Subject: wrist-driven printed hands for children

Hello,

We are a volunteer association that fits free assistive hands to children born without fingers. We need a body-powered printed hand with four fingers that closes when the child bends the wrist down and opens when she straightens it. We expect about 100 a year, each scaled to one child.

The first is a left hand for an eight-year-old girl. She has a good thumb, which must stay free and bare. Her palm is 60 mm wide, 24 mm thick at the heel and 16 mm at its end. It ends 70 mm from the wrist joint on the thumb side and 55 mm on the other. Her wrist is 46 mm wide, and her forearm 52 mm at 90 mm further up. The wrist swings through 50 degrees in comfort and pushes with 1.5 N m when she tries.

She should hold things from 8 mm thick and up to 0.3 kg. A firm push should give 60 N mm at each knuckle, half way through closing. If she leans on it badly, a fingertip must stand 25 N bending it backwards. It may weigh 180 g, and must lie stretched out in a 300 mm posting box. Nothing hard may rub her skin, and she must be able to put it on with her other hand. Expect several hundred grips a day, and 40 °C in summer. Parents should be able to replace worn parts at home with small hand tools. She would like a lilac gecko on it.

A municipal workshop with desktop filament printers will make them. There is no money for moulds, and volunteers do the assembly with hand tools. Material and bought parts should stay under 20 euros a hand.

Thank you

# The design

**What the wrist can give**

The wrist is the only source of power. Cords that cross it 24 mm above its axis are drawn 24 × 0.785 = 19 mm by 45 degrees of bend. That leaves 5 of her 50 degrees spare. Her 1.5 N m pulls them with 1500 / 24 = 62 N in all, or about 15.6 N for each of four fingers.

A motor would have to supply the same 62 N. On a drum of 10 mm radius that is 0.62 N m, which means a servo of some 50 g with a cell besides. The mass limit leaves about 20 g for that, and the 20 euros leave nothing. The wrist drives the hand directly.

**Turning 19 mm of cord into a closed finger**

Each finger has two joints of 90 degrees, 30 mm apart. The cord runs under both pins. At the knuckle the link's tongue is drawn down to a lobe, which holds the cord up to 6.8 mm from the pin. At the middle joint the arm is 4.6 mm. A finger then takes 18 to 19 mm, which matches the wrist.

The cord slides round about 100 degrees of bends on bare plastic, and I expect three quarters of the pull to arrive. At mid stroke that gives 15.6 × 0.75 × 6.7 = 78 N mm, less about 15 for the elastic that opens the finger: 63 N mm. The margin is small, so the channels are 2 mm round for a 0.6 mm cord, and their mouths flare on a 2.2 mm radius.

Four cords tied fast to the forearm would be simpler, but the first finger to touch a cup would then stop the wrist and leave the others open. Instead one cord serves two fingers and slides through an eye between them. When one finger stops, its neighbour closes on.

**A palm with a hole in its side**

Her own thumb comes out through an arch more than 60 mm long in the side wall. A printed thumb would cost mass and take away her touch. The arch leaves the thumb-side wrist ear hanging on a narrow strip. A rib thickens that strip inside, and a floor behind the strap slot ties it to the roof.

Bare, the lower wall on the little finger's side would rub her hand. At mid length the palm leaves (66 − 60) / 2 = 3 mm a side, so a side pad of 2 mm foam lines that wall, with a notch for the strap.

The roof is 6.4 mm thick at the rear, enough to bury the cord channels. The knuckles are stepped like a hand's: index and middle finger share an axis 96 mm from the wrist, with the ring finger at 91 and the little finger at 83. That takes three pins.

**A finger bent backwards**

25 N at the pad of a long finger acts 66 mm from the knuckle: 1650 N mm. A shelf on the link butts on one in the palm, about 6.6 mm above the pin, with 250 N. The faces are 6.4 by 1.4 mm, so they carry 28 MPa. I allow 45 MPa along the printed layers and 25 across them. The band's post stands above the shelf and is weaker, so the link's half falls back 0.4 mm at its top and stays out of the load.

The same 25 N acts 162 mm from the wrist: 4.05 N m. The gauntlet's front rim lands on the palm's rear face, about 24 mm above the axis, with 169 N. Each wrist ear takes half of that. The two inner cords lie in grooves there, so the stop doesn't pinch them.

**Holding on to the forearm**

The grip's 1.5 N m tries to lift the gauntlet's rear end. With the rear strap 77.5 mm behind the wrist, that is 19 N on the skin. A short gauntlet with one strap at 36 mm would press with 42 N. The long one still leaves the stretched hand at 272 mm. Each strap is one turn of back-to-back tape, loops outward, lapped on itself where her other hand can pull and peel it.

**Pins without screws**

Steel screws and nuts at nine joints would add cost and hard ends near the skin. Printed pins are strong enough. A knuckle pin of 5.6 mm with flats has 21.8 mm² of section, and 250 N in double shear gives 5.7 MPa. Bending governs: 250 N midway in the 7 mm fork gives 250 × 7 / 4 = 438 N mm, or 31 MPa of the 45 along its layers.

The springs that keep the finger pins lie beside them and carry no bearing load. Latches in the palm hold the knuckle pins, and a barbed leg on each middle pin holds that one. The wrist pins go in from inside with sunk heads, and domed caps snap over their ends. The bare ears would rub her wrist. They leave (51 − 46) / 2 = 2.5 mm a side, so an ear pad, a disc of 2 mm foam, covers each ear's face and the pin's head in it.

**Setting the cords**

Knots alone can't be set finely. Each cord runs through an eye in a square pin, which a tapping screw draws back by up to 8 mm. Both pins sit in a box that slides onto a dovetail from the rear. The cords pull the box's rear wall against the dovetail's end, so the clip behind it only has to stop a backward snag, which I take as 40 N.

**Printing 26 pieces**

PLA suits the printers and the price. PETG stands more heat, but it is softer at the stops and strings more in the cord channels. PLA stays stiff at 40 °C but not in strong sun, so it will do for trial hands only.

- The palm prints roof up on supports, with six perimeters that make the thumb strip nearly solid.
- The gauntlet prints in its curved shape, standing on its lower edges, so the layers run along the necks of its ears. A flat print bent warm over a jig would need a jig for every child's size.
- The links print on their keels without support, since only 2 mm has to be bridged. The tips have support under the belly only. The knot's pocket is pitched at 48 degrees to stay clear.
- Pins, caps and clip print solid, lying so that their springs bend along the layers.

**Bought parts**

These are two ST2.9 × 25 tapping screws, eight orthodontic elastics, four gel fingertip grips, 15 mm hook-and-loop tape, foam sheet, and braided cord rated at 355 N against a working pull of 16 N.

**Assembly and service**

1. Stick the pads into the palm, and pin each tip to its link.
2. Fit the ring finger first, because its pin passes through the little finger's place. Then fit the little finger, and the other two on the long pin.
3. Put box, clip, tension pins and screws on the gauntlet, and its pad inside.
4. Join gauntlet and palm with the wrist pins and caps, then stick an ear pad over each pin's head.
5. Hook on the elastics, tie the cords, then pull on the sleeves. Wind the straps and glue on the gecko.

Elastics, cords, sleeves and straps change without opening a joint. A pick, a drift, tweezers and a small screwdriver release the pins, caps and clip. Before a wrist pin comes out, its ear pad is peeled off, and a new one is stuck on afterwards.

**Check against the brief**

- **Fit:** to be tried on. The palm room is about 66 mm wide at mid length, but the rib narrows it to about 57 mm near the wrist, both before padding, of which the side pad takes 2 mm. There are 47 mm between the ear pads. Her forearm of 52 mm has about 57 between the gauntlet's pads, and under the roof pads are 29 mm for her heel's 24 and 20 for the 16 at her palm's end.
- **Thumb free:** to be tried on. The palm strap crosses the arch and leaves about 30 mm ahead of it for the thumb.
- **Wrist travel:** 45 of 50 degrees, but not met from a straight wrist. By the undersides of palm and gauntlet, the fingers are open at 30 degrees bent back, and two thirds shut when it is straight. Longer cords, and room at the hinge for 30 degrees more bend, have to be worked out, and the association asked where her 50 degrees lie.
- **Things from 8 mm:** to be tested. Fully shut, the pads stop about 7 mm below the palm, but the wrist draws hardly more cord than a finger takes, so the cords must be set taut.
- **60 N mm at mid stroke:** not shown. The estimate of 63 leaves out friction in the pin, which can use up the margin. To be tested with the liners in; if it falls short, the channels' bends must be eased. It is less near the open position.
- **0.3 kg:** to be tested. Shared by four straight fingers at their pads it asks 49 N mm of each knuckle.
- **25 N backwards:** to be tested, in the filament that is chosen for release. In PLA the shelves hold on paper. The link comes nearest its limit, at an estimated 18 MPa across the layers. The thumb-side strip has 13.
- **Mass:** 160 g estimated against 180, to be weighed.
- **Length:** met, at most 176 + 96 = 272 mm of 300.
- **Skin:** not met yet. Sunk pin heads, six foam pads and loops-only straps protect it, but the gauntlet's front rim, its sides below the pad from the ears' necks rearward, the thumb arch and the rib are bare plastic. Before release all four need a soft lining. At the rim it has to stay clear of the wrist's stop, at the sides it has to leave the strap slots open, at the arch it takes some of the thumb's room, and beside the rib it must be tried on.
- **One-handed fitting:** to be tested.
- **Several hundred grips a day:** not met yet. The cords run without a liner and will wear their channels. Before release those in the palm need a liner that parents can change, and the grips are to be tested with it in. How it takes the bend behind the knuckle, and what holds it against the cord's drag, has to be worked out.
- **40 °C:** not met in the sun. PLA is stiff at that temperature, but it softens from about 55 °C, which the hand can reach in strong sun or a closed car. Before release the printed parts need a filament that stands more heat: PETG is the first to try, with stops, catches, links and the thumb-side strip worked out anew for it.
- **Home repair:** to be tried. The catches are made to open with small hand tools.
- **Gecko:** met, in lilac. It is an ornament, and its thin legs may break in a fall; they must be thickened if a trial drop breaks them.
- **100 a year without moulds:** no moulds are needed, as every made piece is printed or cut from sheet. The 100 a year are not shown: the printer hours for two hands a week are still to be worked out, and so is the scaling to each other child, with pins, screws and elastics that keep their size.
- **20 euros:** not costed. No motor and printed pins serve it, but the new filament, the soft linings of rim, sides, arch and rib, and the cords' liners have to be counted in. The model has none of these three yet: its parts are still worked out for PLA, and it lacks those linings and liners.

The hand reaches 176 mm from the wrist, long for a child of this size, because the fingers have to start ahead of her palm.

design.py (build123d, millimetres) builds the pieces and their assembly, and ends with product, the parts list, where each made piece names the folder of its shop programs. Its other words: bodies: what moves as one, the first standing still; joins: how the copies of a body hold; joints: a tree, each at 0 in the pose drawn; after: joints that move first; holds_by: the pair that keeps a setting, or hand, or load; lifted: off the floor for this move; stops: copies that meet at the end of a range; couples: gears, screws, belts and cables; springs: their two ends; cables: drawn only; order: each copy with the way it comes from, and how far; show: about six seconds of the product at work; in_place: wound, tied or threaded where it sits; yearly: how many are made in a year; spec: the ratings, loads, sizes and flows of such a product; drives: what moves each axis; tools: tool points with their payload. Part 1 of 2:

FILE: design.py
"""A child's wrist-driven printed hand: left, four fingers, with an arch for the wearer's own thumb."""
import functools
from math import asin, copysign, cos, degrees, hypot, pi, radians, sin, sqrt, tan

from build123d import *


LIE = 3
RAISE = 30  # the gauntlet's lower edge against the palm's underside
WRIST_BEND = 45
WRIST_BACK = 18
FINGER_BEND = 90  # at each finger joint; the pads then come to 7 from the palm's underside
RUN = 0.4  # play on the diameter of a printed pin
PUSH = 0.2  # play a side where prints are pushed together
SNUG = 0.2  # play on the whole width of a pin in the cheek that keys it
THROUGH = 60  # reach of a cut that goes right through
EDGE_BREAK = 0.4

# Finger pins. Each is solid through its link and both cheeks; the spring that keeps it lies beside it and bears no load
PIN_D, PIN_FLATS, PIN_NOSE = 5.6, 4.4, 1
PIN_HEAD, PIN_HEAD_T = 7, 1.4
BORE, SEAT_BORE, KEY = PIN_D + RUN, PIN_D + SNUG, PIN_FLATS + SNUG
LEAD_IN = 0.4
CATCH, CATCH_LAND = 0.8, 0.4  # depth of the square catches of the finger pins and the retaining clip, and the flat behind their lead-ins
SPRING_PLAY = 0.5  # round a spring that is printed in place
# A middle pin ends split in a counterbore, where a drift drives it out. Its head reaches forward to a barbed leg
END_ROOM, END_L, END_SLIT = 7.4, 1.8, 1.2
LEG_X, LEG_T, LEG_H, LEG_HEAD_T, LEG_ROOT_R = 8.6, 1.1, 3.4, 2.2, 0.4
LEG_GRIP, LEG_BARB_L = 11.4, 1.4  # from the head's face to the face that the barb catches; the barb's length
# A knuckle pin has a groove, in which stands the tooth of a latch in the palm's underside
LATCH_L, LATCH_W, LATCH_T, LATCH_NOTCH = 14, 2, 1.4, 0.8
LAST_CHEEK, PIN_COLLAR, PICK_SLOT = 2.5, 1.8, (2.4, 1.6)  # the cheek beyond the link, the pin's length beyond its groove, and the slot at its end

# Fingers: knuckle x, finger y, and how much longer the tip is than the short one
PITCH, INDEX_Y, LONGER = 18, -21, 4
FINGERS = {"index": (96, INDEX_Y, 0), "middle": (96, INDEX_Y + PITCH, LONGER), "ring": (91, INDEX_Y + 2 * PITCH, LONGER), "little": (83, INDEX_Y + 3 * PITCH, 0)}
FINGER_W, FORK, TONGUE = 14, 7, 6.4
LINK_L, TONGUE_R = 30, 5.5
KEEL, LOBE_R = 7, 4.5  # the link's underside, and the round with which each tongue runs into it
TONGUE_PLAY = 0.4
HOOD_X, HOOD_TOP, HOOD_CROWN, HOOD_R, HOOD_BEVEL = (4.8, 24.8), (10.4, 9), 1.6, 3, 1.2
HOOD_FOOT, HOOD_CLEAR, HOOD_WAIST = (10.6, 20.4), 8, 16  # its flanks taper to the foot from this angle on the clearing circles
CAP_W, NECK_W, HOOK_LIP = 4.4, 3.2, 0.6
HOOK_L, HOOK_TOP, SHELF = 7.6, 11, 7.3
REAR_TAB_L, NOTCH_L, NOTCH_W = 8.6, 11, 7.6
TAB_RELIEF = 0.4  # the rear tab's face falls back by this at its top, so that a finger bent back bears on the shelf and not on the hook's neck
FRONT_TAB, FRONT_TAB_Z, FRONT_NECK_END = (27.8, 37.7), (8.3, 10.3), 35
BAND_T, BAND_H, BAND_ROOM = 1.4, 1.3, 1.7
TIP_TOP, TIP_BOTTOM, TIP_EDGE = 8, -6.2, 1.5
CHEEK_R, TIP_ROOT = 7.4, 8
POST, POCKET_END, POCKET_FLOOR = (9.5, 20), 22.4, 5.2
TIE_BAR, TIE_BAR_D, TIE_POCKET = (13.2, -1), 2.6, (17, 3.4, 2.3)  # end, width and eaves of the knot's pocket
GABLE = 48  # pitch of ceilings that print without support
# Sections of the tip ahead of its root: x, width, underside, top, corner radius
TIP_ROWS = [(0, 14, TIP_BOTTOM, TIP_TOP, TIP_EDGE), (5, 14, TIP_BOTTOM, TIP_TOP, 2), (11, 13.8, -7.2, 7.6, 3), (17, 13.4, -9.6, 5.6, 4.2), (23, 12.6, -12, 2, 5), (28, 11.6, -12.8, -1.6, 4.8), (32, 9.6, -12.4, -4.4, 3.6), (34.5, 6, -11, -6.6, 2)]

# Gel sleeves, measured from the tip's root
SLEEVE_T = 1.1
SLEEVE_NOSE = [(32, 12.8, -13.5, -3.2, 4.6), (35.2, 11.2, -12.8, -5, 3.6), (37.4, 7.8, -11.6, -6.6, 2.2), (38.2, 4.4, -10.4, -7.6, 1.1)]
SLEEVE_WINDOW = [(6, 12), (7, 7.4), (9, 4.2), (12, 3.2), (15, 4), (17.4, 6.2), (20, 12)]
NAIL_SLOT = (34.8, 3, 8, -9)  # x, length, width, floor
VENT_X, VENT_Y, VENT = (25, 27.6, 30.2), 2.5, (2.4, 0.8)
NUB_X, NUB_TURNS, NUB_D, NUB_H = (22, 24.4, 26.8, 29.2, 31.6), (-60, -40, -20, 0, 20, 40, 60), 1.3, 1
SOLE, SOLE_RISE = [(14, -16), (17, -6), (22, -2.4), (28, -3.8), (34, -7.8), (37, -16)], 0.35

# Cords
CORD_D, CHANNEL_D, CHANNEL_DEPTH = 0.6, 2, 3.1
BELL_R, BELL_TURN = 2.2, 60  # each channel's mouth flares on this radius
MOUTH_SUNK, MOUTH_GROOVE = {"middle": 0.8, "ring": 0.8}, 1.6  # a groove leads up from these mouths, so that the wrist's stop doesn't pinch their cords
CORD_GROOVE, CORD_ARM = 0.5, 4.3  # depth of the cord's groove round the rear tongue; radius of its floor round the front pin
BRIDGE_X, BRIDGE_TOP, BRIDGE_R = (9, 25.6), -3.5, 3  # the cord runs over this bridge inside the link
# Behind each knuckle the channel bends down once and hands the cord to the link's tongue: x and z from the pin
DROP = [(-14.4, 12.6), (-11.2, 8.8), (-9.2, 3), (-6, -9)]
DROP_FRONT, DROP_W = [(-8.9, SHELF + 0.5), (-5, 1.5)], 2.6  # the room in which the cord swings as the finger bends
GROOVE_W, GROOVE_NOSE = 3, 6
# Each channel: y at the palm's rear edge, x and y at mid length, and x where it opens into its groove
CHANNELS = {"index": (-14, (40, -15.8), 72), "middle": (-4.7, (40, -3.8), 75), "ring": (4.7, (38, 11), 66), "little": (14, (34, 25), 56)}

# Palm; its origin lies under the wrist axis, on its underside
WRIST_Z, KNUCKLE_Z = 10, 7.5
EAR_IN, EAR_OUT, EAR_EDGE = 30.5, 38, 0.8
EAR_TANGENT, EAR_SHOULDER = 106, [(8.4, 24), (13, 25.8), (20, 25.8), (22, 0)]  # angle at which the shoulder leaves the ear's round; its corners
EAR_LEAN = (16.5, (31, 25.6))  # above this height each ear's face rounds over into the dome, towards this y and z
EAR_ROOM = 1  # round the gauntlet's ears
PALM_REAR, PALM_WALL_H, REAR_EDGE = 7.5, 8, 0.6
# Sections of the dome: x, turn in plan, near side, far side, height, fullness of the near and the far shoulder
DOME = [(PALM_REAR, 0, -37.2, 37, 37, 2.5, 2.9), (21, 0, -37, 40, 37.2, 2.4, 2.8), (35, 2, -37.5, 43, 37.2, 2.4, 2.6), (50, 5, -38, 44.5, 35.6, 2.45, 2.5),
        (65, 8, -38, 45, 31.6, 2.45, 2.4), (79, 11, -37, 46, 25.4, 2.45, 2.3), (92.5, 13, -36, 47, 18, 2.45, 2.4), (106, 13, -36, 47, 11.5, 2.45, 2.4)]
NEAR_CHEEK, FAR_CHEEK = -31, FINGERS["little"][1] + PITCH / 2
HEAD_RECESS = (8, -4.6, 6, 0.6)  # round-topped recess about the long knuckle pin's head: width, z from and to, depth
# Knuckle pins: x, y of the head's face, the way they go in, and how far from that face lie the middle of the groove and the end
GROOVE_L, LONG_PIN_Y = LATCH_W + 2 * PUSH, NEAR_CHEEK + HEAD_RECESS[3]
SHORT_GROOVE = (PITCH + FORK + LATCH_W) / 2 + LAST_CHEEK + SPRING_PLAY
KNUCKLE_PINS = [(FINGERS["index"][0], LONG_PIN_Y, 1, INDEX_Y + PITCH / 2 - LONG_PIN_Y, FINGERS["middle"][1] + FORK / 2 + LAST_CHEEK + PUSH - LONG_PIN_Y),
                *((kx, ky + PITCH / 2, -1, SHORT_GROOVE, SHORT_GROOVE + GROOVE_L / 2 + PIN_COLLAR) for kx, ky, _ in (FINGERS["ring"], FINGERS["little"]))]
NEAR_FACET, FAR_FACET = [(66, -40), (92, NEAR_CHEEK)], [(52, 47), (76, FAR_CHEEK)]
FACET_R, FACET_EDGE = 10, 1.6  # blends of each facet into its cheek, and of both into the dome
NOSE_SLOPE, BAND_POCKET, POCKET_R = 40, 10.2, 1
PAST_NOSES = 130
# The room for the wearer's palm is two vaults: x from and to, near wall and far wall at both ends, shoulder radius
ROOF_Z, ROOF_KNEE, ROOF_FALL = 30.6, 44, 18.5
REAR_ROOF, FRONT_ROOF = Plane.XY.offset(ROOF_Z), Plane((ROOF_KNEE, 0, ROOF_Z), (cos(radians(ROOF_FALL)), 0, -sin(radians(ROOF_FALL))), (sin(radians(ROOF_FALL)), 0, cos(radians(ROOF_FALL))))
REAR_VAULT, FRONT_VAULT = ((0, 90), (-EAR_IN, -EAR_IN), (29.5, 47), 21), ((-60, 60), (-34, -28), (39, 39), 24)
ROOM_FRONT, ROOM_CORNER, SILL = (79, 62), 10, 1  # x of the front wall at the near and the far side; its corners; the bevel below
# The thumb arch: its side view at four depths y, flaring outwards
ARCH = {-40: [(13, -2), (15.6, 1.5), (12.8, 5.5), (10.2, 12), (10.2, 21), (14.6, 29), (25, 34.6), (45, 37.6), (63, 35), (78, 26.6), (84, 16), (83, 6.5), (80, 1.6), (83, -2)],
        -33: [(18, -2), (20.6, 1.5), (16.8, 5.5), (13.3, 12), (13.5, 19), (17.3, 25), (26.5, 29.6), (45, 32.6), (60.5, 30), (72.6, 23), (77, 15), (75.5, 6.5), (73, 1.6), (76, -2)],
        -26: [(16, -2), (18.6, 1.5), (16.8, 5.5), (14.3, 12), (14.9, 17.4), (18.7, 21.4), (27, 24.8), (45, 27.6), (58.5, 25.4), (69, 20.2), (74, 14), (75, 6.5), (73.4, 1.6), (75, -2)],
        -17: [(16, -2), (18.6, 1.5), (17, 5.5), (16, 10), (17, 14.6), (21, 18), (28, 20.4), (45, 22), (56, 20.4), (64, 17), (69, 12), (70, 6.5), (70, 1.6), (70, -2)]}
# The thumb-side ear hangs on the strip behind the arch, which a rib thickens inside. It runs out before the strap
RIB_ENDS, RIB_BACK = ((-29.4, 0), (-16.6, 30)), [(-22, 31), (-32, 21), (-33, 0)]  # in y and z: the ends of its arc, and corners within the wall
RIB_Z, RIB_RUN = 16, [(PALM_REAR, -26.4), (11, -25.2), (17, -25.6), (25, -31.4)]  # x, and y of the arc at that height
ARCH_EDGE, SKIN_EDGE = 0.8, 0.5  # round of the arch's edges; break of the other edges that meet skin or straps
PALM_SLOT, PALM_SLOT_LEAN, SLOT_RIM, SLOT_RIM_H, SLOT_RIM_R = (27.2, -21.3, 30, 4.4), 10, 2.2, 1, 0.9  # x, y, length, width
SLOT_FLOOR = 3.5  # behind the strap the slot has a floor at this depth, which ties the thumb-side ear to the roof
FAR_SLOT, FAR_BAR = (33.4, 5.3, 18, 6.6), 5  # x, sill, length, height; the wall is flattened to this thickness round it

# Wrist pins and caps
WRIST_PIN_D, WRIST_FLATS, WRIST_NOSE, WRIST_END = 9, 5.6, 1.2, 7
WRIST_HEAD, WRIST_HEAD_T, WRIST_HEAD_SUNK, WRIST_NECK = 12.5, 1.4, 0.6, 8
CAP_D, CAP_H, CAP_RIM, CAP_FACE, CAP_MOUTH, CAP_LIP = 19.6, 5.4, 1.6, 13.6, 11.4, 1
CAP_HOLLOW = (7.8, 2.6)  # radius and height of its inner wall
# Two curved catches inside the cap; angles count from the middle of the pin's round side
SPRING_R, SPRING_T, SPRING_H, SPRING_GAP = 5.7, 1.1, 2.4, 0.6
LIP_ARC, LIP_H, LIP_REACH, ROOT_ARC = (-15, 25), 1.8, 0.35, (112, 157)
WEDGE = (5, 1.4, 0.9)  # each lip's sloped heel: radius at its foot, height, gap in each layer. A pull on the cap draws it onto a ledge, which wedges it against the pin
PICK_RIB = (0.5, 3.2)  # gap to the pin, and top. Tweezer tips of 1 mm, pushed down beside the pin, spread both catches

# Gauntlet; its origin lies on the wrist axis, and x runs along its lower edge
# It is printed in its curved shape, standing on that edge, not flat and then warmed over a jig
SLOPE = 10  # the spine against the lower edge
LEAN = Rot(0, SLOPE, 0)  # along the spine
CUFF_TOP, CUFF_HALF, CUFF_FLARE, CUFF_R, CUFF_T = 20.6, EAR_IN - 0.3, 1.6, 29, 2.4
CUFF_REAR, CUFF_EDGE, CUFF_FRONT, NECK_R = -94.4, 1, [(-1, 6), (-8.6, 8.6), (-11.4, 25)], 6
CUFF_EAR_R, CUFF_EAR_T, CUFF_EAR_EDGE = 8.4, 4.5, 1.2
NECK_END, NECK_BLEND, NECK_DISH = -30, (8, 15, 8), (14.1, 7.1, 7)  # each ear's thickness runs out at this x; radii and depth of its blend outside and its dish inside
PANEL_W, PANEL_H = 38, 0.3  # the raised panel along the back
BROW_X, BROW_SLOPE, BROW_R = -26, 3.5, 37  # the arched bevel at its front edge
RIM_X, RIM_T = -20, 1.4  # ahead of the pad a rim, thinner than the foam, stiffens the edge that meets the palm
RAIL_X, RAIL_R, RAIL_Z, RAIL_H, RAIL_EDGE = (-96, -19.6), 7.6, 0.4, 1.8, 1.2
SLOT_X, SLOT_L, SLOT_W, SLOT_Z = (-77.5, -36), 25, 5, 0.8
SPINE_W, SPINE_H, SPINE_END, SPINE_RAMP = (12.6, 8.4), 1.3, -31.5, 1.8
DOVETAIL, DOVETAIL_H, DOVETAIL_LAND = (4.4, 6.8), 2.4, 0.6  # upright lands at root and crown leave no sharp corner to the layers
SPINE = LEAN * Pos(0, 0, CUFF_TOP + SPINE_H)

# Tensioner, measured from the top of the spine
BOX_X, BOX_W, BOX_Z, BOX_R, BOX_CROWN, BOX_WALL, BOX_EDGE = (-67.6, SPINE_END), 26.6, (1.3, 10.2), 3.5, 0.9, 5, 0.6
PULL_Y, PULL_Z, PULL_A, PULL_L, PULL_FRONT = 7.8, 6, 6, 26, -25
PULL_REAR, PULL_EDGE = PULL_FRONT - PULL_L, 0.5
PULL_BORE, CORD_WAY = 6.5, 8.6
EYE, EYE_D, TAKE_UP = 4.4, 2, 8
EYE_R = 2  # the cord slides round this radius on each side of the eye
SCREW_D, SCREW_L, SCREW_PITCH = 2.9, 25, 1.1  # DIN 968 ST2.9, pan head with collar; shank; thread drawn plain
SCREW_HEAD, SCREW_COLLAR, SCREW_DOME, SCREW_POINT = (7.5, 2.35), 0.8, 3.8, 0.8
RECESS = (3, 1, 1.7, 0.7)  # cross recess H1: span at the top and at the floor, depth, width of a wing
PILOT_D, PILOT_L = 2.3, 19
# The retaining clip is pushed in from the rear: its plug fills a slot in the box's rear wall, and its tongue hooks into the dovetail
CLIP_L, CLIP_W, CLIP_TOE = 9, DOVETAIL[1], 0.9
CLIP_TONGUE, CLIP_T, CLIP_TOOTH = 25, 2, 3  # from the box's rear face to the catch; the tongue's thickness; the tooth's length
CLIP_PLAY, CLIP_WAY = 0.1, 3.4  # above and below; width of the way from the front by which a screwdriver wedges the tooth up
CLIP_SOLE, CLIP_H = DOVETAIL_H - CATCH, DOVETAIL_H + CLIP_PLAY + CLIP_T
CLIP_ROOF, PLUG_LEAD = CLIP_H + CATCH + 2 * PUSH, 2  # the tooth rides up onto the dovetail under this ceiling; the plug's lead-in then presses the tongue down


def cuff_vault(out):
    """Roof and vault of the gauntlet's outside, or of a face that lies this far beyond it."""
    xs = (-110, 0)
    half = [CUFF_HALF + out - x * tan(radians(CUFF_FLARE)) for x in xs]
    return Plane(LEAN * Pos(0, 0, CUFF_TOP + out)), (xs, [-y for y in half], half, CUFF_R + out)


# Soft goods
PAD_T = 2
# Each pad: roof, vault, x from and to along its near and its far fold, and how far it goes round each shoulder
PADS = {"cuff": (*cuff_vault(-CUFF_T), (-94, RIM_X - RIM_T - PUSH), (-94, RIM_X - RIM_T - PUSH), (84, 84)),
        "rear": (REAR_ROOF, REAR_VAULT, (PALM_REAR, 40), (11.4, 40), (18, 75)),
        "front": (FRONT_ROOF, FRONT_VAULT, (10, 30), (10, 22), (52, 50))}
CUFF_PAD_HEM = Plane(Pos(0, CUFF_HALF - 3, 5.6) * Rot(14, 0, 0))  # the gauntlet's pad ends on this plane, above the slots
SIDE_PAD = (11, 54), (1.5, 14)  # x and z from and to, on the palm's far wall
EAR_PAD_R = 7  # on the flat of the gauntlet's ear, within its dish
STRAP_W, STRAP_T, STRAP_BITE = 15, 1.2, 0.15  # in a lap the hooks sink this far into the loops
# Each strap is one turn of back-to-back tape round both its bars, loops outward, so that only loops meet the skin.
# It goes on the same way round and laps its own start from outside, hooks on loops, where the other hand reaches it.
# Courses in y and z, from the start to where the lap begins
STRAP_LAP = 38
REAR_STRAP = [(-6, -28.6), (7, -30.2), (18, -26.4), (28, -18), (34.2, -9.6), (35, -4), (34.2, -1.4), (32, -0.9), (29.6, -1.5), (28.6, -4.6), (26.6, -11), (22, -19), (15.5, -25), (6.5, -28.2), (-4, -27), (-14.2, -21.9),
              (-21.6, -16.2), (-26, -10.4), (-28.6, -4.6), (-30, -1.5), (-32.4, -1), (-34.8, -1.5), (-36.8, -3.6), (-37.6, -7.6), (-36.6, -12.4), (-31.6, -15.8), (-24, -19.4), (-15, -25.6)]
REAR_STRAP_TAB = [(36.2, -10), (39.4, -2), (43.4, 6.4), (48, 17.6)]  # spare length past the lap, to pull on
REAR_STRAP_RUN = [(-78, -45), (-78.4, -30), (-73.4, 10), (-75.4, 30), (-74.4, 36), (-67, 44), (-65, 52)]
FRONT_STRAP = [(-12, -27.2), (-2, -27.2), (10, -25), (22, -19.6), (31.6, -11.4), (34, -5), (33.3, -1.7), (31, -0.9), (28.4, -1.6), (27, -5), (23.6, -12), (17, -19.4), (8, -23.2), (-3, -24.8), (-14, -23),
               (-22.6, -15), (-26.4, -5), (-28, -1.5), (-31, -0.8), (-34.2, -3), (-35.6, -10), (-32.4, -20), (-22, -26.8)]
FRONT_STRAP_RUN = [(-36, 5), (-37, -3), (-42, -15), (-50, -27), (-54, -32)]
PALM_STRAP_X = FAR_SLOT[0]
PALM_STRAP = [(-24.8, 36.2), (-28.6, 32.6), (-33.6, 26), (-37.4, 17), (-38.4, 8), (-37.6, 2.8), (-33.4, 0.3), (-20, -0.1), (0, -0.1), (20, -0.1), (32, 0.3), (40.6, 0.5), (43.6, 2.2), (43.4, 5.2), (40.4, 6.2), (35, 6), (31, 4.4), (26, 2.3), (18, 1.6),
              (0, 1.5), (-18, 1.5), (-29, 1.9), (-35, 4), (-36.4, 9), (-34.6, 16), (-29, 21.2), (-22.6, 24.2), (-20.8, 29), (-20.8, 34), (-20.4, 37.4), (-22.6, 38.8)]

# Gecko, in plan on the palm's roof. Its belly is printed to the roof's curve, not flat and then warmed
GECKO_BOND, GECKO_LIFT = 0.05, 0.7
# From the tail's tip to the neck: x, y, half width, half height
GECKO_BACK = [(10.5, 26.4, 1, 1.1), (16.5, 26.4, 1.9, 1.6), (23, 24.8, 2.6, 2), (29, 21.4, 3.3, 2.4), (34, 16.6, 4, 2.8), (38.5, 12.8, 6.2, 3.3), (44, 10, 7.8, 3.7), (50, 7.8, 6.6, 3.4), (54.5, 6, 3.4, 2.6), (59, 4.8, 2.8, 2)]
GECKO_HEAD, GECKO_EYES, GECKO_EYE_R = (60.6, 4.4, -14, (6.4, 5.9, 3.2)), [(58.6, 1), (60.2, 8)], 1.2  # x, y, turn, half axes
# Each leg: hip, knee, foot, toes
GECKO_LEGS = [((33.6, 13.6), (30.2, 4.8), (25.4, 0.2), [(22.8, 4.4), (21, -0.2), (23.2, -4), (27.2, -4)]),
              ((48.6, 4), (44.9, -2), (47, -9.4), [(41.9, -10.4), (44.2, -13.8), (48, -13.8), (51.3, -10.2), (51.8, -4.9)]),
              ((36, 16.6), (41.8, 23.6), (48.4, 27.4), [(44.8, 30.4), (48.8, 32.6), (52.4, 30.4), (52.4, 25.8)]),
              ((52.4, 9.6), (53, 20.4), (56.8, 21.6), [(56.4, 26), (60, 25.6), (61.2, 21.8), (58.6, 17.2)])]
THIGH_R, SHIN_R, TOE_R = (2.6, 2.1), (1.9, 2.2), (1.2, 1.6)


def polar(r, angle):
    return r * cos(radians(angle)), r * sin(radians(angle))


def side(y=0):
    """The plane across the hand at y; its sketches are in x and z."""
    return Plane.XZ.offset(-y)


def slot(x0, x1, width, y=0):
    """A sketch with round ends from x0 to x1."""
    with BuildSketch() as sketch:
        with Locations(((x0 + x1) / 2, y)):
            SlotOverall(x1 - x0, width)
    return sketch.sketch


def tongue_end(play=0):
    """The side view of a tongue's end about its pin, or of a face this far outside it: round above, and drawn down to a lobe that gives the cord its arm."""
    drop = KEEL - LOBE_R
    lean = degrees(asin((TONGUE_R - LOBE_R) / drop))
    (x0, z0), (x1, z1) = polar(TONGUE_R + play, -lean), polar(LOBE_R + play, -lean)
    with BuildSketch() as sketch:
        with BuildLine():
            ThreePointArc((x0, z0), (0, TONGUE_R + play), (-x0, z0))
            Line((-x0, z0), (-x1, z1 - drop))
            ThreePointArc((-x1, z1 - drop), (0, -KEEL - play), (x1, z1 - drop))
            Line((x1, z1 - drop), (x0, z0))
        make_face()
    return sketch.sketch


def tongue_room(way):
    """The side view of the room round a link's tongue. Its flat meets the link's underside at full bend. way: 1 ahead of the pin, -1 behind it."""
    face, along, top = Vector(polar(KEEL, FINGER_BEND - 90)), Vector(polar(1, FINGER_BEND - 180)), TONGUE_R + TONGUE_PLAY
    corners = [Vector(0, 0), face, face + along * 12, Vector(-20, -14), Vector(-20, top), Vector(0, top)]
    with BuildSketch() as sketch:
        add(tongue_end(TONGUE_PLAY), rotation=way * FINGER_BEND)
        Polygon(*[(way * c.X, c.Y) for c in corners][::-way], align=None)
    return sketch.sketch


def pin_bore(x, z, y0, y1, d, high=THROUGH):
    """A bore across the hand from y0 to y1, with a lead-in at y0. high gives it flats that key the pin."""
    way = copysign(1, y1 - y0)
    with BuildPart() as bore:
        with BuildSketch(Plane.XY.offset(z)):
            Polygon((x, y0), (x + d / 2 + LEAD_IN, y0), (x + d / 2, y0 + way * LEAD_IN), (x + d / 2, y1), (x, y1), align=None)
        revolve(axis=Axis((x, 0, z), (0, 1, 0)))
        with Locations((x, 0, z)):
            Box(THROUGH, 2 * THROUGH, high, mode=Mode.INTERSECT)
    return bore.part


def gable(width, eaves, floor):
    """The section of a room whose pitched ceiling prints without support."""
    with BuildSketch() as sketch:
        Polygon((-width / 2, floor), (width / 2, floor), (width / 2, eaves), (0, eaves + width / 2 * tan(radians(GABLE))), (-width / 2, eaves), align=None)
    return sketch.sketch


def knuckle_pin_place(x, head, way, *_):
    """A knuckle pin lies with its flats fore and aft."""
    return Pos(x, head, KNUCKLE_Z) * Rot(0, 0, 90 - 90 * way) * Rot(0, 90, 0)


MIDDLE_PIN_PLACE = Pos(0, FINGER_W / 2, 0) * Rot(180, 0, 0)  # from the far cheek, with the leg ahead of the fork and above the cord


# ---------------------------------------------------------------- palm

@functools.cache
def dome():
    with BuildPart() as part:
        for x, turn, near, far, high, *fullness in DOME:
            middle, half = (near + far) / 2, (far - near) / 2
            turns = [(pi * k / 14, 2 / fullness[k < 7]) for k in range(1, 14)]
            arch = [(middle + half * copysign(abs(cos(t)) ** power, cos(t)), PALM_WALL_H + (high - PALM_WALL_H) * sin(t) ** power) for t, power in turns]
            with BuildSketch(Plane((x, 0, 0), (*polar(1, 90 + turn), 0), (*polar(1, turn), 0))):
                with BuildLine():
                    Spline((far, 0), (far, PALM_WALL_H), *arch, (near, PALM_WALL_H), (near, 0))
                    Line((near, 0), (far, 0))
                make_face()
        loft()
    return part.part


@functools.cache
def roof(x, y):
    """The point of the palm's back over x, y, and the way it faces."""
    return max(dome().find_intersection_points(Axis((x, y, 0), (0, 0, 1))), key=lambda hit: hit[0].Z)


def under_roof(x, y, depth):
    point, normal = roof(x, y)
    return point - Vector(0, 0, depth / normal.Z)


def vault(plane, sizes):
    xs, near, far, r = sizes
    with BuildPart() as part:
        with BuildSketch(plane):
            Polygon((xs[0], near[0]), (xs[1], near[1]), (xs[1], far[1]), (xs[0], far[0]), align=None)
        extrude(amount=-THROUGH)
        fillet(part.faces().sort_by(Axis(plane.origin, plane.z_dir))[-1].edges().sort_by(Axis.Y)[::3], r)
    return part.part


def palm_room():
    near, far = REAR_VAULT[1][0] - 1, FRONT_VAULT[2][0] + 1
    with BuildPart() as room:
        with BuildSketch(Plane.XY.offset(-1)) as plan:
            Polygon((1, near), (ROOM_FRONT[0], near), (ROOM_FRONT[1], far), (1, far), align=None)
            fillet(plan.vertices().sort_by(Axis.X)[2:], ROOM_CORNER)
        extrude(amount=THROUGH)
        add(vault(REAR_ROOF, REAR_VAULT), mode=Mode.INTERSECT)
        add(vault(FRONT_ROOF, FRONT_VAULT), mode=Mode.INTERSECT)
    return room.part


@functools.cache
def channel(name):
    """The middle of a cord's way through the palm, from behind its mouth: under the roof, then down behind the knuckle."""
    (start, middle, opening), (kx, ky, _) = CHANNELS[name], FINGERS[name]
    plan = Edge.make_spline([(PALM_REAR + 1, start), middle, (opening + 2, ky)], [(middle[0] - PALM_REAR, middle[1] - start), (1, 0)])
    points = [under_roof(p.X, p.Y, CHANNEL_DEPTH) for p in (plan @ (k / 5) for k in range(6))]
    points[0] -= (points[1] - points[0]).normalized() * 3
    return Edge.make_spline([*points, *((kx + x, ky, KNUCKLE_Z + z) for x, z in DROP)])


def mouth(name):
    """The lip of a channel's mouth, at its middle, with x along the channel."""
    way = channel(name)
    t = (PALM_REAR + MOUTH_SUNK.get(name, 0) - (way @ 0).X) / (way % 0).X / way.length
    return Plane(way @ t, way % t, (way % t).cross(Vector(0, 0, 1).cross(way % t)))


def bell():
    """The flare of a channel's mouth. Its floor stays level, clear of the palm's inner edge."""
    out, deep = polar(BELL_R, BELL_TURN)
    throat = CHANNEL_D / 2 - 0.1
    lip = Vector(0, throat + BELL_R - out)
    with BuildPart() as part:
        with BuildSketch():
            with BuildLine():
                TangentArc((deep, throat), lip, tangent=(-1, 0))
                Polyline(lip, lip - (BELL_R, 0), (-BELL_R, 0), (deep, 0), (deep, throat))
            make_face()
        revolve(axis=Axis.X)
        split(bisect_by=Plane.XY.offset(-throat))
    return part.part


def groove(name):
    """Opens a channel to the back of the hand before its knuckle; it runs out to a point at the rear."""
    (kx, ky, _), opening, way = FINGERS[name], CHANNELS[name][2], channel(name)
    floor = [(p.X, p.Z + 0.2) for p in (way @ (k / 60) for k in range(61)) if opening - 3 < p.X < kx + DROP[1][0] - 0.5]
    end, front = (kx + DROP[1][0], KNUCKLE_Z + DROP[1][1] - 0.3), kx - BAND_POCKET + 0.5
    with BuildPart() as part:
        with BuildSketch(side(ky)):
            with BuildLine():
                Spline(*floor[::2], end)
                Polyline(end, (front, end[1]), (front, THROUGH), (floor[0][0], THROUGH), floor[0])
            make_face()
        extrude(amount=GROOVE_W, both=True)
        with BuildSketch():
            with Locations((opening - 1 + GROOVE_NOSE, ky)):
                Ellipse(GROOVE_NOSE, GROOVE_W / 2)
                Rectangle(THROUGH, GROOVE_W, align=(Align.MIN, Align.CENTER))
        extrude(amount=THROUGH, mode=Mode.INTERSECT)
    return part.part


def rear_far_wall(x):
    (x0, x1), _, (y0, y1), _ = REAR_VAULT
    return y0 + (y1 - y0) * (x - x0) / (x1 - x0)


def slot_plane():
    """Square to the strap slot over the thumb arch."""
    return Plane(roof(*PALM_SLOT[:2])[0], (1, 0, 0), (0, *polar(1, 90 + PALM_SLOT_LEAN)))


def rib():
    with BuildPart() as part:
        for x, y in RIB_RUN:
            with BuildSketch(Plane.YZ.offset(x)):
                with BuildLine():
                    ThreePointArc(RIB_ENDS[0], (y, RIB_Z), RIB_ENDS[1])
                    Polyline(RIB_ENDS[1], *RIB_BACK, RIB_ENDS[0])
                make_face()
        loft()
        chamfer(part.faces().sort_by(SortBy.AREA)[-1].edges().filter_by(lambda e: e.center().Z < 0.01 or e.center().X < PALM_REAR + 0.01), SKIN_EDGE)
    return part.part


def latch(way):
    """A knuckle pin's latch, about the middle of its tooth on the palm's underside. The pin comes along y by way."""
    half, top = KEY / 2 - SPRING_PLAY, KNUCKLE_Z - PIN_D / 2 + CATCH
    with BuildPart() as part:
        with BuildSketch(side()):
            notch = [(half, LATCH_T), (half - LATCH_NOTCH, LATCH_T), (half, LATCH_T + 2 * LATCH_NOTCH)]  # for a pick
            Polygon((-LATCH_L, 0), (half, 0), *notch, (half, top), (-half, top), (-half, LATCH_T), (-LATCH_L, LATCH_T), align=None)
        extrude(amount=LATCH_W / 2, both=True)
        chamfer(part.faces().sort_by(Axis.Z)[-1].edges().sort_by(Axis.Y)[0 if way > 0 else -1], CATCH)
    return part.part


def make_palm():
    with BuildPart() as rim:
        with BuildSketch(slot_plane()):
            SlotOverall(PALM_SLOT[2] + 2 * SLOT_RIM, PALM_SLOT[3] + 2 * SLOT_RIM)
        extrude(amount=3.5, both=True)
        add(Pos(0, 0, SLOT_RIM_H) * dome(), mode=Mode.INTERSECT)
        fillet(rim.faces().filter_by(GeomType.BSPLINE).sort_by(SortBy.AREA)[-1].edges(), SLOT_RIM_R)
    with BuildPart() as ears:
        for y in (-EAR_IN, EAR_OUT):
            with BuildSketch(side(y)):
                with BuildLine():
                    top = Vector(0, WRIST_Z) + Vector(polar(WRIST_Z, EAR_TANGENT))
                    ThreePointArc((0, 0), (-WRIST_Z, WRIST_Z), top)
                    Polyline(top, *EAR_SHOULDER, (0, 0))
                make_face()
            extrude(amount=EAR_OUT - EAR_IN, dir=(0, -1, 0))
        chamfer([e for e in ears.edges() if abs(abs(e.center().Y) - EAR_OUT) < 0.01 and e.center().Z > 0.01], EAR_EDGE)
        with BuildSketch(Plane.YZ):
            with BuildLine():
                foot, top = (EAR_OUT, EAR_LEAN[0]), EAR_LEAN[1]
                TangentArc(foot, top, tangent=(0, 1))
                Polyline(top, (top[0], THROUGH), (THROUGH, foot[1]), foot)
            make_face()
            mirror(about=Plane.YZ)
        extrude(amount=THROUGH, both=True, mode=Mode.SUBTRACT)
    with BuildPart() as arch:
        for y, points in ARCH.items():
            with BuildSketch(side(y)):
                with BuildLine():
                    add(Edge.make_spline(points, parameters=list(range(len(points)))))
                    Line(points[-1], points[0])
                make_face()
        loft()
    with BuildPart() as palm:
        add(dome())
        chamfer(palm.faces().sort_by(Axis.X)[0].edges().sort_by(Axis.Z)[-1], REAR_EDGE)
        add(ears.part)
        add(rim.part)
        # flats for the knuckle pins' heads
        with BuildSketch(Plane.XY.offset(-1)) as flats:
            for facet, y in ((NEAR_FACET, -THROUGH), (FAR_FACET, THROUGH)):
                Polygon(*[*facet, (PAST_NOSES, facet[1][1]), (PAST_NOSES, y), (facet[0][0], y)][::1 if y > 0 else -1], align=None)
                fillet(flats.vertices().sort_by_distance(facet[1])[0], FACET_R)
        extrude(amount=THROUGH, mode=Mode.SUBTRACT)
        fillet([e for e in palm.edges(Select.LAST).filter_by(GeomType.BSPLINE) if e.center().X > FAR_FACET[0][0] and e.center().Z > 1 and abs((e % 0.5).Y) < 0.5], FACET_EDGE)
        # round noses about each knuckle
        for name, (kx, ky, _) in FINGERS.items():
            crest = Vector(kx, KNUCKLE_Z) + Vector(polar(KNUCKLE_Z, 90 - NOSE_SLOPE))
            back = crest + Vector(polar(30, 180 - NOSE_SLOPE))
            near, far = -THROUGH if name == "index" else ky - PITCH / 2, THROUGH if name == "little" else ky + PITCH / 2
            with BuildSketch(side(far)):
                with BuildLine():
                    ThreePointArc((kx, 0), (kx + KNUCKLE_Z, KNUCKLE_Z), crest)
                    Polyline(crest, back, (PAST_NOSES, back.Y), (PAST_NOSES, -1), (kx, -1), (kx, 0))
                make_face()
            extrude(amount=far - near, dir=(0, -1, 0), mode=Mode.SUBTRACT)
        add(palm_room(), mode=Mode.SUBTRACT)
        # the inner edge of the roof's rear end is broken
        near, far, r = REAR_VAULT[1][0], rear_far_wall(PALM_REAR), REAR_VAULT[3]
        with BuildPart(mode=Mode.PRIVATE) as flare:
            for out in (-1, REAR_EDGE + 1):
                with BuildSketch(Plane.YZ.offset(PALM_REAR + REAR_EDGE - out)):
                    with Locations(((near + far) / 2, 0)):
                        RectangleRounded(far - near + 2 * out, 2 * (ROOF_Z + out), r + out)
            loft()
            with Locations((0, 0, WRIST_Z)):
                Box(THROUGH, 2 * EAR_IN - 1, THROUGH, align=(Align.CENTER, Align.CENTER, Align.MIN), mode=Mode.INTERSECT)
        add(flare.part, mode=Mode.SUBTRACT)
        add(rib())
        # thumb arch; its innermost edge is blunt and lies mostly under the front pad, the others are rounded
        add(arch.part, mode=Mode.SUBTRACT)
        flare = arch.faces().sort_by(SortBy.AREA)[-1]
        fillet(palm.edges().filter_by(lambda e: e.length > 10 and flare.distance_to(e @ 0.5) < 0.01).sort_by(Axis.Y)[:-1], ARCH_EDGE)
        # lower inner edges of the front and the far wall
        near, far, splay = SKIN_EDGE - EAR_IN, FRONT_VAULT[2][0], rear_far_wall(1) - rear_far_wall(0)
        with BuildPart(mode=Mode.PRIVATE) as sill:
            for out in (-1, SILL + 1):
                with BuildSketch(Plane.XY.offset(SILL - out)) as plan:
                    Polygon((0, 0), (PALM_STRAP_X, near), (ROOM_FRONT[0] + out, near), (ROOM_FRONT[1] + out, far + out), ((far - rear_far_wall(0)) / splay, far + out), (0, rear_far_wall(0) + out), align=None)
                    fillet(plan.vertices().sort_by(Axis.X)[-2:], ROOM_CORNER - 2)
            loft()
        add(sill.part, mode=Mode.SUBTRACT)
        # wrist hinge
        with BuildSketch(side()):
            with Locations((0, WRIST_Z)):
                Circle(CUFF_EAR_R + EAR_ROOM)
        extrude(amount=EAR_IN, both=True, mode=Mode.SUBTRACT)
        for way in (-1, 1):
            add(pin_bore(0, WRIST_Z, way * EAR_IN, way * EAR_OUT, WRIST_PIN_D + RUN), mode=Mode.SUBTRACT)
        # strap slots
        with BuildSketch(slot_plane()):
            SlotOverall(*PALM_SLOT[2:])
        extrude(amount=SLOT_FLOOR, both=True, mode=Mode.SUBTRACT)
        with BuildSketch(slot_plane()):
            add(slot(2 * (PALM_STRAP_X - PALM_SLOT[0]) - PALM_SLOT[2] / 2, PALM_SLOT[2] / 2, PALM_SLOT[3]))
        extrude(amount=-8, mode=Mode.SUBTRACT)
        wall = Plane((FAR_SLOT[0], rear_far_wall(FAR_SLOT[0]), 0), (1, splay, 0), (splay, -1, 0))
        with BuildSketch(wall) as window:
            with Locations((0, FAR_SLOT[1])):
                Rectangle(*FAR_SLOT[2:], align=(Align.CENTER, Align.MIN))
            chamfer(window.vertices().group_by(Axis.Y)[-1], FAR_SLOT[3] - 2)  # gabled, so that it prints without support
            Rectangle(FAR_SLOT[2], 2 * STRAP_T)
        extrude(amount=10, both=True, mode=Mode.SUBTRACT)
        with BuildSketch(wall.offset(-FAR_BAR)):
            Rectangle(FAR_SLOT[2] + 3, THROUGH)
        extrude(amount=-10, mode=Mode.SUBTRACT)
        for name, (kx, ky, _) in FINGERS.items():
            knuckle = Plane((kx, ky, KNUCKLE_Z))
            # slot for the link, pocket for the band, and the hook that stands in it
            with BuildSketch(side(ky)):
                with Locations((kx, KNUCKLE_Z)):
                    add(tongue_room(-1))
                    Rectangle(20, 20, align=Align.MIN)
            extrude(amount=FORK / 2, both=True, mode=Mode.SUBTRACT)
            with BuildSketch(knuckle.offset(SHELF)) as pocket:
                Rectangle(BAND_POCKET, FORK, align=(Align.MAX, Align.CENTER))
                fillet(pocket.vertices().group_by(Axis.X)[0], POCKET_R)
            extrude(amount=20, mode=Mode.SUBTRACT)
            add(knuckle.location * Rot(0, 0, 180) * hook(HOOK_L))
            # the cord's channel with its flared mouth, the open groove over its last stretch, and the drop onto the tongue
            way = channel(name)
            with BuildSketch(Plane(way @ 0, z_dir=way % 0)):
                Circle(CHANNEL_D / 2)
            sweep(path=way, mode=Mode.SUBTRACT)
            add(mouth(name).location * bell(), mode=Mode.SUBTRACT)
            if name in MOUTH_SUNK:
                with Locations(mouth(name)):
                    Box(BELL_R, MOUTH_GROOVE, 2 * CHANNEL_DEPTH, align=(Align.MAX, Align.CENTER, Align.MIN), mode=Mode.SUBTRACT)
            add(groove(name), mode=Mode.SUBTRACT)
            with BuildSketch(side(ky)):
                with Locations((kx, KNUCKLE_Z)):
                    Polygon(*DROP[1:], *DROP_FRONT[::-1], (DROP_FRONT[0][0], DROP[1][1]), align=None)
            extrude(amount=DROP_W / 2, both=True, mode=Mode.SUBTRACT)
        # knuckle pins: seat, latch, and a slot at the end, open below, where a pick levers the pin out
        for kx, head, way, groove_at, length in KNUCKLE_PINS:
            seat = knuckle_pin_place(kx, head, way)
            add(seat * pin_bore(0, 0, PIN_HEAD_T, length + PUSH, SEAT_BORE, high=KEY), mode=Mode.SUBTRACT)
            with Locations(seat):
                Box(PIN_HEAD + SNUG, PIN_HEAD_T, KEY, align=(Align.CENTER, Align.MIN, Align.CENTER), mode=Mode.SUBTRACT)
            tooth, room = Pos(kx, head + way * groove_at, 0), LATCH_W + 2 * SPRING_PLAY
            with BuildSketch(Plane(tooth * Plane.YZ.location)):
                add(gable(room, KNUCKLE_Z - PIN_D / 2, -1))
            extrude(amount=-LATCH_L, mode=Mode.SUBTRACT)
            with BuildSketch(Plane(tooth * Plane.XZ.location)):
                add(gable(KEY, KNUCKLE_Z + PIN_FLATS / 2, -1))
            extrude(amount=room / 2, both=True, mode=Mode.SUBTRACT)
            add(tooth * latch(way))
            with BuildSketch(side(head + way * (length + PUSH))):
                with Locations((kx, 0)):
                    add(gable(PICK_SLOT[0], KNUCKLE_Z, -1))
            extrude(amount=PICK_SLOT[1], dir=(0, way, 0), mode=Mode.SUBTRACT)
        width, z0, z1, _ = HEAD_RECESS
        with BuildSketch(side(KNUCKLE_PINS[0][1])) as recess:
            with Locations((KNUCKLE_PINS[0][0], KNUCKLE_Z + z0)):
                Rectangle(width, z1 - z0, align=(Align.CENTER, Align.MIN))
            fillet(recess.vertices().group_by(Axis.Y)[-1], width / 2 - 0.5)
        extrude(amount=2, mode=Mode.SUBTRACT)
        # the little finger's noses are flattened where the ring finger's pin passes them
        with Locations((*KNUCKLE_PINS[1][:2], KNUCKLE_Z)):
            Box(PIN_FLATS + 2 * PUSH, THROUGH, 2 * KNUCKLE_Z, align=(Align.CENTER, Align.MIN, Align.CENTER), mode=Mode.SUBTRACT)
    return palm.part


# ---------------------------------------------------------------- fingers

def hook(length):
    """Half of a knuckle's band post: flat at x = 0, where the two halves meet, and round at its far end."""
    with BuildPart() as part:
        for z0, z1, width, end in ((SHELF, HOOK_TOP, NECK_W, length - HOOK_LIP), (SHELF + BAND_ROOM, HOOK_TOP, CAP_W, length)):
            with BuildSketch(Plane.XY.offset(z0)):
                add(slot(-end, end, width))
                split(bisect_by=Plane.YZ)
            extrude(amount=z1 - z0)
        chamfer([e for e in part.faces().sort_by(Axis.Z)[-1].edges() if e.center().X > 0.01], EDGE_BREAK)
    return part.part

def make_proximal_link():
    with BuildPart() as hood:
        with BuildSketch(Plane.YZ.offset(HOOD_X[0])) as section:
            with BuildLine():
                half, eaves = FINGER_W / 2, HOOD_TOP[0] - HOOD_CROWN
                ThreePointArc((-half, eaves), (0, HOOD_TOP[0]), (half, eaves))
                Polyline((half, eaves), (half, -KEEL - 1), (-half, -KEEL - 1), (-half, eaves))
            make_face()
            fillet(section.vertices().group_by(Axis.Y)[-1], HOOD_R)
        fall = Vector(HOOD_X[1] - HOOD_X[0], 0, HOOD_TOP[1] - HOOD_TOP[0])
        extrude(amount=fall.length, dir=fall.normalized())
        split(bisect_by=Plane.XY.offset(-KEEL))
        chamfer(hood.edges().filter_by(Axis.X).group_by(Axis.Z)[0], HOOD_BEVEL)
        # clear of the palm's noses and of the tip's cheeks
        with BuildSketch(side()):
            for x, foot, way in ((0, HOOD_FOOT[0], 1), (LINK_L, HOOD_FOOT[1], -1)):
                with Locations((x, 0)):
                    Circle(HOOD_CLEAR)
                Polygon(*[(x, 0), (x, -KEEL), (foot, -KEEL), (x + way * polar(HOOD_CLEAR, HOOD_WAIST)[0], polar(HOOD_CLEAR, HOOD_WAIST)[1])][::way], align=None)
        extrude(amount=FINGER_W, both=True, mode=Mode.SUBTRACT)
    with BuildPart() as link:
        with BuildSketch(side()):
            with Locations((0, 0), (LINK_L, 0)):
                add(tongue_end())
            with Locations((0, -KEEL)):
                Rectangle(LINK_L, KEEL + TONGUE_R, align=Align.MIN)
            Rectangle(HOOD_X[1], SHELF, align=Align.MIN)  # the shelf butts on the palm's, and takes the stop's load
            with Locations((HOOD_X[1], POCKET_FLOOR)):
                Rectangle(LINK_L, 1, align=Align.MIN, mode=Mode.SUBTRACT)
        extrude(amount=TONGUE / 2, both=True)
        add(hood.part)
        with BuildSketch(Plane.XY.offset(SHELF)):
            add(slot(-NOTCH_L, NOTCH_L, NOTCH_W))
        extrude(amount=10, mode=Mode.SUBTRACT)
        add(hook(REAR_TAB_L))
        with BuildSketch(side()):
            Polygon((0, SHELF), (TAB_RELIEF, HOOK_TOP), (0, HOOK_TOP), align=None)
        extrude(amount=CAP_W, both=True, mode=Mode.SUBTRACT)
        # tab for the middle joint's band
        with BuildSketch():
            add(slot(FRONT_TAB[0] + HOOK_LIP, FRONT_NECK_END, NECK_W))
        extrude(amount=FRONT_TAB_Z[0])
        for z, end in ((POCKET_FLOOR, FRONT_NECK_END), (FRONT_TAB_Z[0], FRONT_TAB[1] - HOOK_LIP / 2)):  # a gusset carries the tab's nose in print
            with BuildSketch(Plane.XY.offset(z)):
                add(slot(LINK_L, end, NECK_W))
        loft()
        with BuildSketch(Plane.XY.offset(FRONT_TAB_Z[0])):
            add(slot(*FRONT_TAB, CAP_W))
        extrude(amount=FRONT_TAB_Z[1] - FRONT_TAB_Z[0])
        chamfer(link.faces(Select.LAST).sort_by(Axis.Z)[-1].edges(), EDGE_BREAK)
        for x in (0, LINK_L):
            for way in (-1, 1):
                add(pin_bore(x, 0, way * TONGUE / 2, 0, BORE), mode=Mode.SUBTRACT)
        # the cord's groove round both tongues, and its tunnel over the bridge between them
        with BuildSketch(mode=Mode.PRIVATE) as bridge:
            with Locations((sum(BRIDGE_X) / 2, BRIDGE_TOP)):
                RectangleRounded(BRIDGE_X[1] - BRIDGE_X[0], 10, BRIDGE_R, align=(Align.CENTER, Align.MAX))
        with BuildSketch(side()):
            with Locations((0, BRIDGE_TOP + CHANNEL_D)):
                Rectangle(2 * LINK_L, 10, align=(Align.MIN, Align.MAX))
            with Locations((0, TONGUE_R / 2), (LINK_L + 2 * KEEL, TONGUE_R / 2)):
                Rectangle(2 * KEEL, 2 * KEEL, align=Align.MAX)
            add(tongue_end(-CORD_GROOVE), mode=Mode.SUBTRACT)
            with Locations((LINK_L, 0)):
                Circle(CORD_ARM, mode=Mode.SUBTRACT)
            add(bridge.sketch, mode=Mode.SUBTRACT)
        extrude(amount=CHANNEL_D / 2, both=True, mode=Mode.SUBTRACT)
    return link.part


def finger_end(rows, root=0):
    with BuildPart() as part:
        for x, width, z0, z1, r in rows:
            with BuildSketch(Plane.YZ.offset(root + x)):
                with Locations((0, (z0 + z1) / 2)):
                    RectangleRounded(width, z1 - z0, r)
        loft()
    return part.part


def grown(rows, t):
    return [(x, width + 2 * t, z0 - t, z1 + t, r + t) for x, width, z0, z1, r in rows]


def middle_pin_seat():
    """The room for a middle pin, lying as the pin does. The leg crosses the knot's pocket, where a pick pushes it free."""
    play = SNUG / 2
    ledge, front, end = LEG_X - play, LEG_X + LEG_T + CATCH + PUSH, LEG_GRIP + play + LEG_BARB_L + PUSH
    with BuildPart() as seat:
        add(pin_bore(0, 0, 0, FINGER_W, SEAT_BORE, high=KEY))
        Box(front, 2 * LEG_HEAD_T, KEY, align=(Align.MIN, Align.CENTER, Align.CENTER))
        with BuildSketch(Plane.XY.offset(-KEY / 2)):
            Polygon((ledge - CATCH, LEG_HEAD_T), (front, LEG_HEAD_T), (front, end), (ledge - CATCH - PUSH, end), (ledge - CATCH - PUSH, LEG_GRIP), (ledge, LEG_GRIP), (ledge, LEG_HEAD_T + 2 * CATCH), align=None)
        extrude(amount=LEG_H + RUN)
    return seat.part


def tip(longer):
    shoulder = HOOD_X[1] - LINK_L  # meets the hood when the finger is straight
    with BuildPart() as part:
        with BuildSketch(Plane.YZ.offset(-CHEEK_R - 1)):
            with Locations((0, (TIP_TOP + TIP_BOTTOM) / 2)):
                RectangleRounded(FINGER_W, TIP_TOP - TIP_BOTTOM, TIP_EDGE)
        extrude(amount=CHEEK_R + 1 + TIP_ROOT + longer)
        with BuildSketch(side()):
            Polygon((-10, -10), (0, -10), (0, 0), (shoulder, 0), (shoulder, 10), (-10, 10), align=None)
            Circle(CHEEK_R, mode=Mode.SUBTRACT)
        extrude(amount=FINGER_W, both=True, mode=Mode.SUBTRACT)
        add(finger_end(TIP_ROWS, TIP_ROOT + longer))
        # fork, band pocket and post
        with BuildSketch(side()):
            add(tongue_room(1))
            Rectangle(TONGUE_R + TONGUE_PLAY, TIP_TOP, align=Align.MIN)
        extrude(amount=FORK / 2, both=True, mode=Mode.SUBTRACT)
        with BuildSketch(Plane.XY.offset(POCKET_FLOOR)):
            add(slot(-POCKET_END, POCKET_END, FORK))
        extrude(amount=10, mode=Mode.SUBTRACT)
        with BuildSketch(Plane.XY.offset(POCKET_FLOOR - 1)):
            add(slot(POST[0] + HOOK_LIP, POST[1] - HOOK_LIP, NECK_W))
        extrude(amount=BAND_ROOM + 1)
        with BuildSketch(Plane.XY.offset(POCKET_FLOOR + BAND_ROOM)):
            add(slot(*POST, CAP_W))
        extrude(amount=TIP_TOP - POCKET_FLOOR - BAND_ROOM)
        # pocket for the cord's knot. Its ceiling and the underside of its tie bar are pitched, so that no support grows in it
        with BuildSketch(Plane.YZ):
            add(gable(*TIE_POCKET[1:], -20))
        extrude(amount=TIE_POCKET[0], mode=Mode.SUBTRACT)
        for way in (-1, 1):
            for y in (0, TIE_POCKET[1] / 2 + PUSH):
                with BuildSketch(side(way * y)):
                    drop = y * tan(radians(GABLE)) / 2
                    with Locations((TIE_BAR[0], TIE_BAR[1] - drop)):
                        Ellipse(TIE_BAR_D / 2 + drop, TIE_BAR_D / 2, rotation=90)
            loft()
        # pin: its seat from the far cheek, and the counterbore in the near one
        add(MIDDLE_PIN_PLACE * middle_pin_seat(), mode=Mode.SUBTRACT)
        with BuildSketch(side(-FINGER_W / 2)):
            Circle(END_ROOM / 2)
        extrude(amount=-END_L, mode=Mode.SUBTRACT)
    return part.part


def make_short_tip():
    return tip(0)


def make_long_tip():
    return tip(LONGER)


def make_middle_pin():
    """Along y from the head's face, with the leg towards +x."""
    r, catch = PIN_D / 2, LEG_GRIP + SNUG / 2
    front, barb, end = LEG_X + LEG_T, LEG_X - SNUG / 2 - CATCH, catch + LEG_BARB_L
    with BuildPart() as pin:
        with BuildSketch():
            Polygon((0, 0), (r, 0), (r, FINGER_W - PIN_NOSE), (r - LEAD_IN, FINGER_W), (0, FINGER_W), align=None)
        revolve(axis=Axis.Y)
        Box(PIN_HEAD, THROUGH, PIN_FLATS, mode=Mode.INTERSECT)  # flats to print on
        with BuildSketch():
            add(slot(FINGER_W - END_L, FINGER_W + END_L, END_SLIT), rotation=90)
        extrude(amount=PIN_D, both=True, mode=Mode.SUBTRACT)
        with BuildSketch():
            Rectangle(front, LEG_HEAD_T, align=Align.MIN)
        extrude(amount=PIN_FLATS / 2, both=True)
        with BuildSketch(Plane.XY.offset(-PIN_FLATS / 2)) as leg:
            Polygon((r, 0), (front, 0), (front, end), (LEG_X, end), (barb, catch + CATCH_LAND), (barb, catch), (LEG_X, catch), (LEG_X, LEG_HEAD_T), (r, LEG_HEAD_T), align=None)
            fillet(leg.vertices().sort_by_distance((LEG_X, LEG_HEAD_T))[0], LEG_ROOT_R)
        extrude(amount=LEG_H)
    return pin.part


def knuckle_pin(groove_at, length):
    """Along y from the head's face. It is grooved on both sides, so that it goes in either way up."""
    r = PIN_D / 2
    with BuildPart() as pin:
        with BuildSketch():
            Polygon((0, 0), (r, 0), (r, length - PIN_NOSE), (r - CATCH, length), (0, length), align=None)
        revolve(axis=Axis.Y)
        Box(PIN_HEAD, 2 * THROUGH, PIN_FLATS, mode=Mode.INTERSECT)  # flats to print on
        Box(PIN_HEAD, PIN_HEAD_T, PIN_FLATS, align=(Align.CENTER, Align.MIN, Align.CENTER))
        with Locations((-r, groove_at), (r, groove_at)):
            Box(2 * (CATCH + PUSH), GROOVE_L, PIN_D, mode=Mode.SUBTRACT)
    return pin.part


def make_long_knuckle_pin():
    return knuckle_pin(*KNUCKLE_PINS[0][3:])


def make_short_knuckle_pin():
    return knuckle_pin(*KNUCKLE_PINS[1][3:])


def band(length):
    """An elastic stretched along z round two necks whose far ends are this far apart."""
    with BuildPart() as part:
        with BuildSketch(Plane.ZY):
            add(slot(-BAND_T, length + BAND_T, NECK_W + 2 * BAND_T))
            add(slot(0, length, NECK_W), mode=Mode.SUBTRACT)
        extrude(amount=BAND_H / 2, both=True)
        fillet(part.edges().filter_by(Plane.YZ), EDGE_BREAK)
    return part.part


KNUCKLE_BAND = (HOOK_LIP - HOOK_L, REAR_TAB_L - HOOK_LIP, SHELF + BAND_ROOM / 2)  # from x, to x, height
MIDDLE_BAND = (FRONT_TAB[0] + HOOK_LIP - LINK_L, POST[1] - HOOK_LIP, POCKET_FLOOR + BAND_ROOM / 2)


def make_knuckle_band():
    return band(KNUCKLE_BAND[1] - KNUCKLE_BAND[0])


def make_middle_band():
    return band(MIDDLE_BAND[1] - MIDDLE_BAND[0])


def make_fingertip_sleeve():
    rows = grown(TIP_ROWS[:-2], SLEEVE_T) + SLEEVE_NOSE
    with BuildPart() as sole:
        with BuildSketch(side()):
            with BuildLine():
                Spline(*SOLE)
                Line(SOLE[-1], SOLE[0])
            make_face()
        extrude(amount=FINGER_W, both=True)
        add(finger_end(grown(rows, SOLE_RISE)), mode=Mode.INTERSECT)
    with BuildPart() as sleeve:
        add(finger_end(rows))
        add(sole.part)
        for x in NUB_X:
            for turn in NUB_TURNS:
                out = Vector(0, *polar(1, turn - 90))
                point, normal = max(sole.part.find_intersection_points(Axis((x, 0, TIP_BOTTOM), out)), key=lambda hit: hit[0].dot(out))
                with Locations(Plane(point, z_dir=normal)):
                    Cone(NUB_D * 0.75, NUB_D / 4, 2 * NUB_H)
        add(finger_end(TIP_ROWS), mode=Mode.SUBTRACT)
        with BuildSketch(side()):
            with BuildLine():
                Spline(*SLEEVE_WINDOW)
                Line(SLEEVE_WINDOW[-1], SLEEVE_WINDOW[0])
            make_face()
        extrude(amount=FINGER_W, both=True, mode=Mode.SUBTRACT)
        with BuildSketch(Plane.XY.offset(NAIL_SLOT[3])):
            with Locations((NAIL_SLOT[0], 0)):
                SlotOverall(NAIL_SLOT[2], NAIL_SLOT[1], rotation=90)
        extrude(amount=10, mode=Mode.SUBTRACT)
        with BuildSketch(Plane.XY.offset(TIP_BOTTOM)):
            with Locations(*[(x, way * VENT_Y) for x in VENT_X for way in (-1, 1)]):
                SlotOverall(*VENT, rotation=90)
        extrude(amount=20, mode=Mode.SUBTRACT)
    return sleeve.part


# ---------------------------------------------------------------- wrist

WRIST_HEAD_Y = CUFF_HALF - CUFF_EAR_T
CAP_Y = EAR_OUT + PUSH


def make_wrist_pin():
    """Along y from the inner face of the gauntlet's ear."""
    r, seat, end = WRIST_PIN_D / 2, CAP_Y - WRIST_HEAD_Y, CAP_Y + CAP_H - WRIST_HEAD_Y
    neck, catch, shoulder = WRIST_NECK / 2, seat + LIP_H + PUSH, WRIST_HEAD_SUNK + WRIST_HEAD_T
    with BuildPart() as pin:
        with BuildSketch():
            Polygon((0, WRIST_HEAD_SUNK), (WRIST_HEAD / 2, WRIST_HEAD_SUNK), (WRIST_HEAD / 2, shoulder), (r, shoulder), (r, seat - PUSH), (neck, seat - PUSH), (neck, catch), (r, catch), (r, end), (0, end), align=None)
        revolve(axis=Axis.Y)
        Box(WRIST_HEAD + 1, THROUGH, WRIST_FLATS, mode=Mode.INTERSECT)
        chamfer(pin.faces().sort_by(Axis.Y)[0].edges(), EDGE_BREAK)
        # two lead-ins leave the end a rectangle
        with BuildSketch():
            Polygon((WRIST_END / 2, end), (r, end - WRIST_NOSE), (r + 1, end), align=None)
            mirror(about=Plane.YZ)
        extrude(amount=WRIST_FLATS, both=True, mode=Mode.SUBTRACT)
    return pin.part


def cap_sector(outline, arc):
    """An outline in radius and height, swept between two angles, and again on the opposite side of the cap."""
    with BuildPart() as part:
        for turn in (0, 180):
            with BuildSketch(Plane.XZ.rotated((0, 0, arc[0] + turn))):
                Polygon(*outline, align=None)
            revolve(axis=Axis.Z, revolution_arc=arc[1] - arc[0])
    return part.part
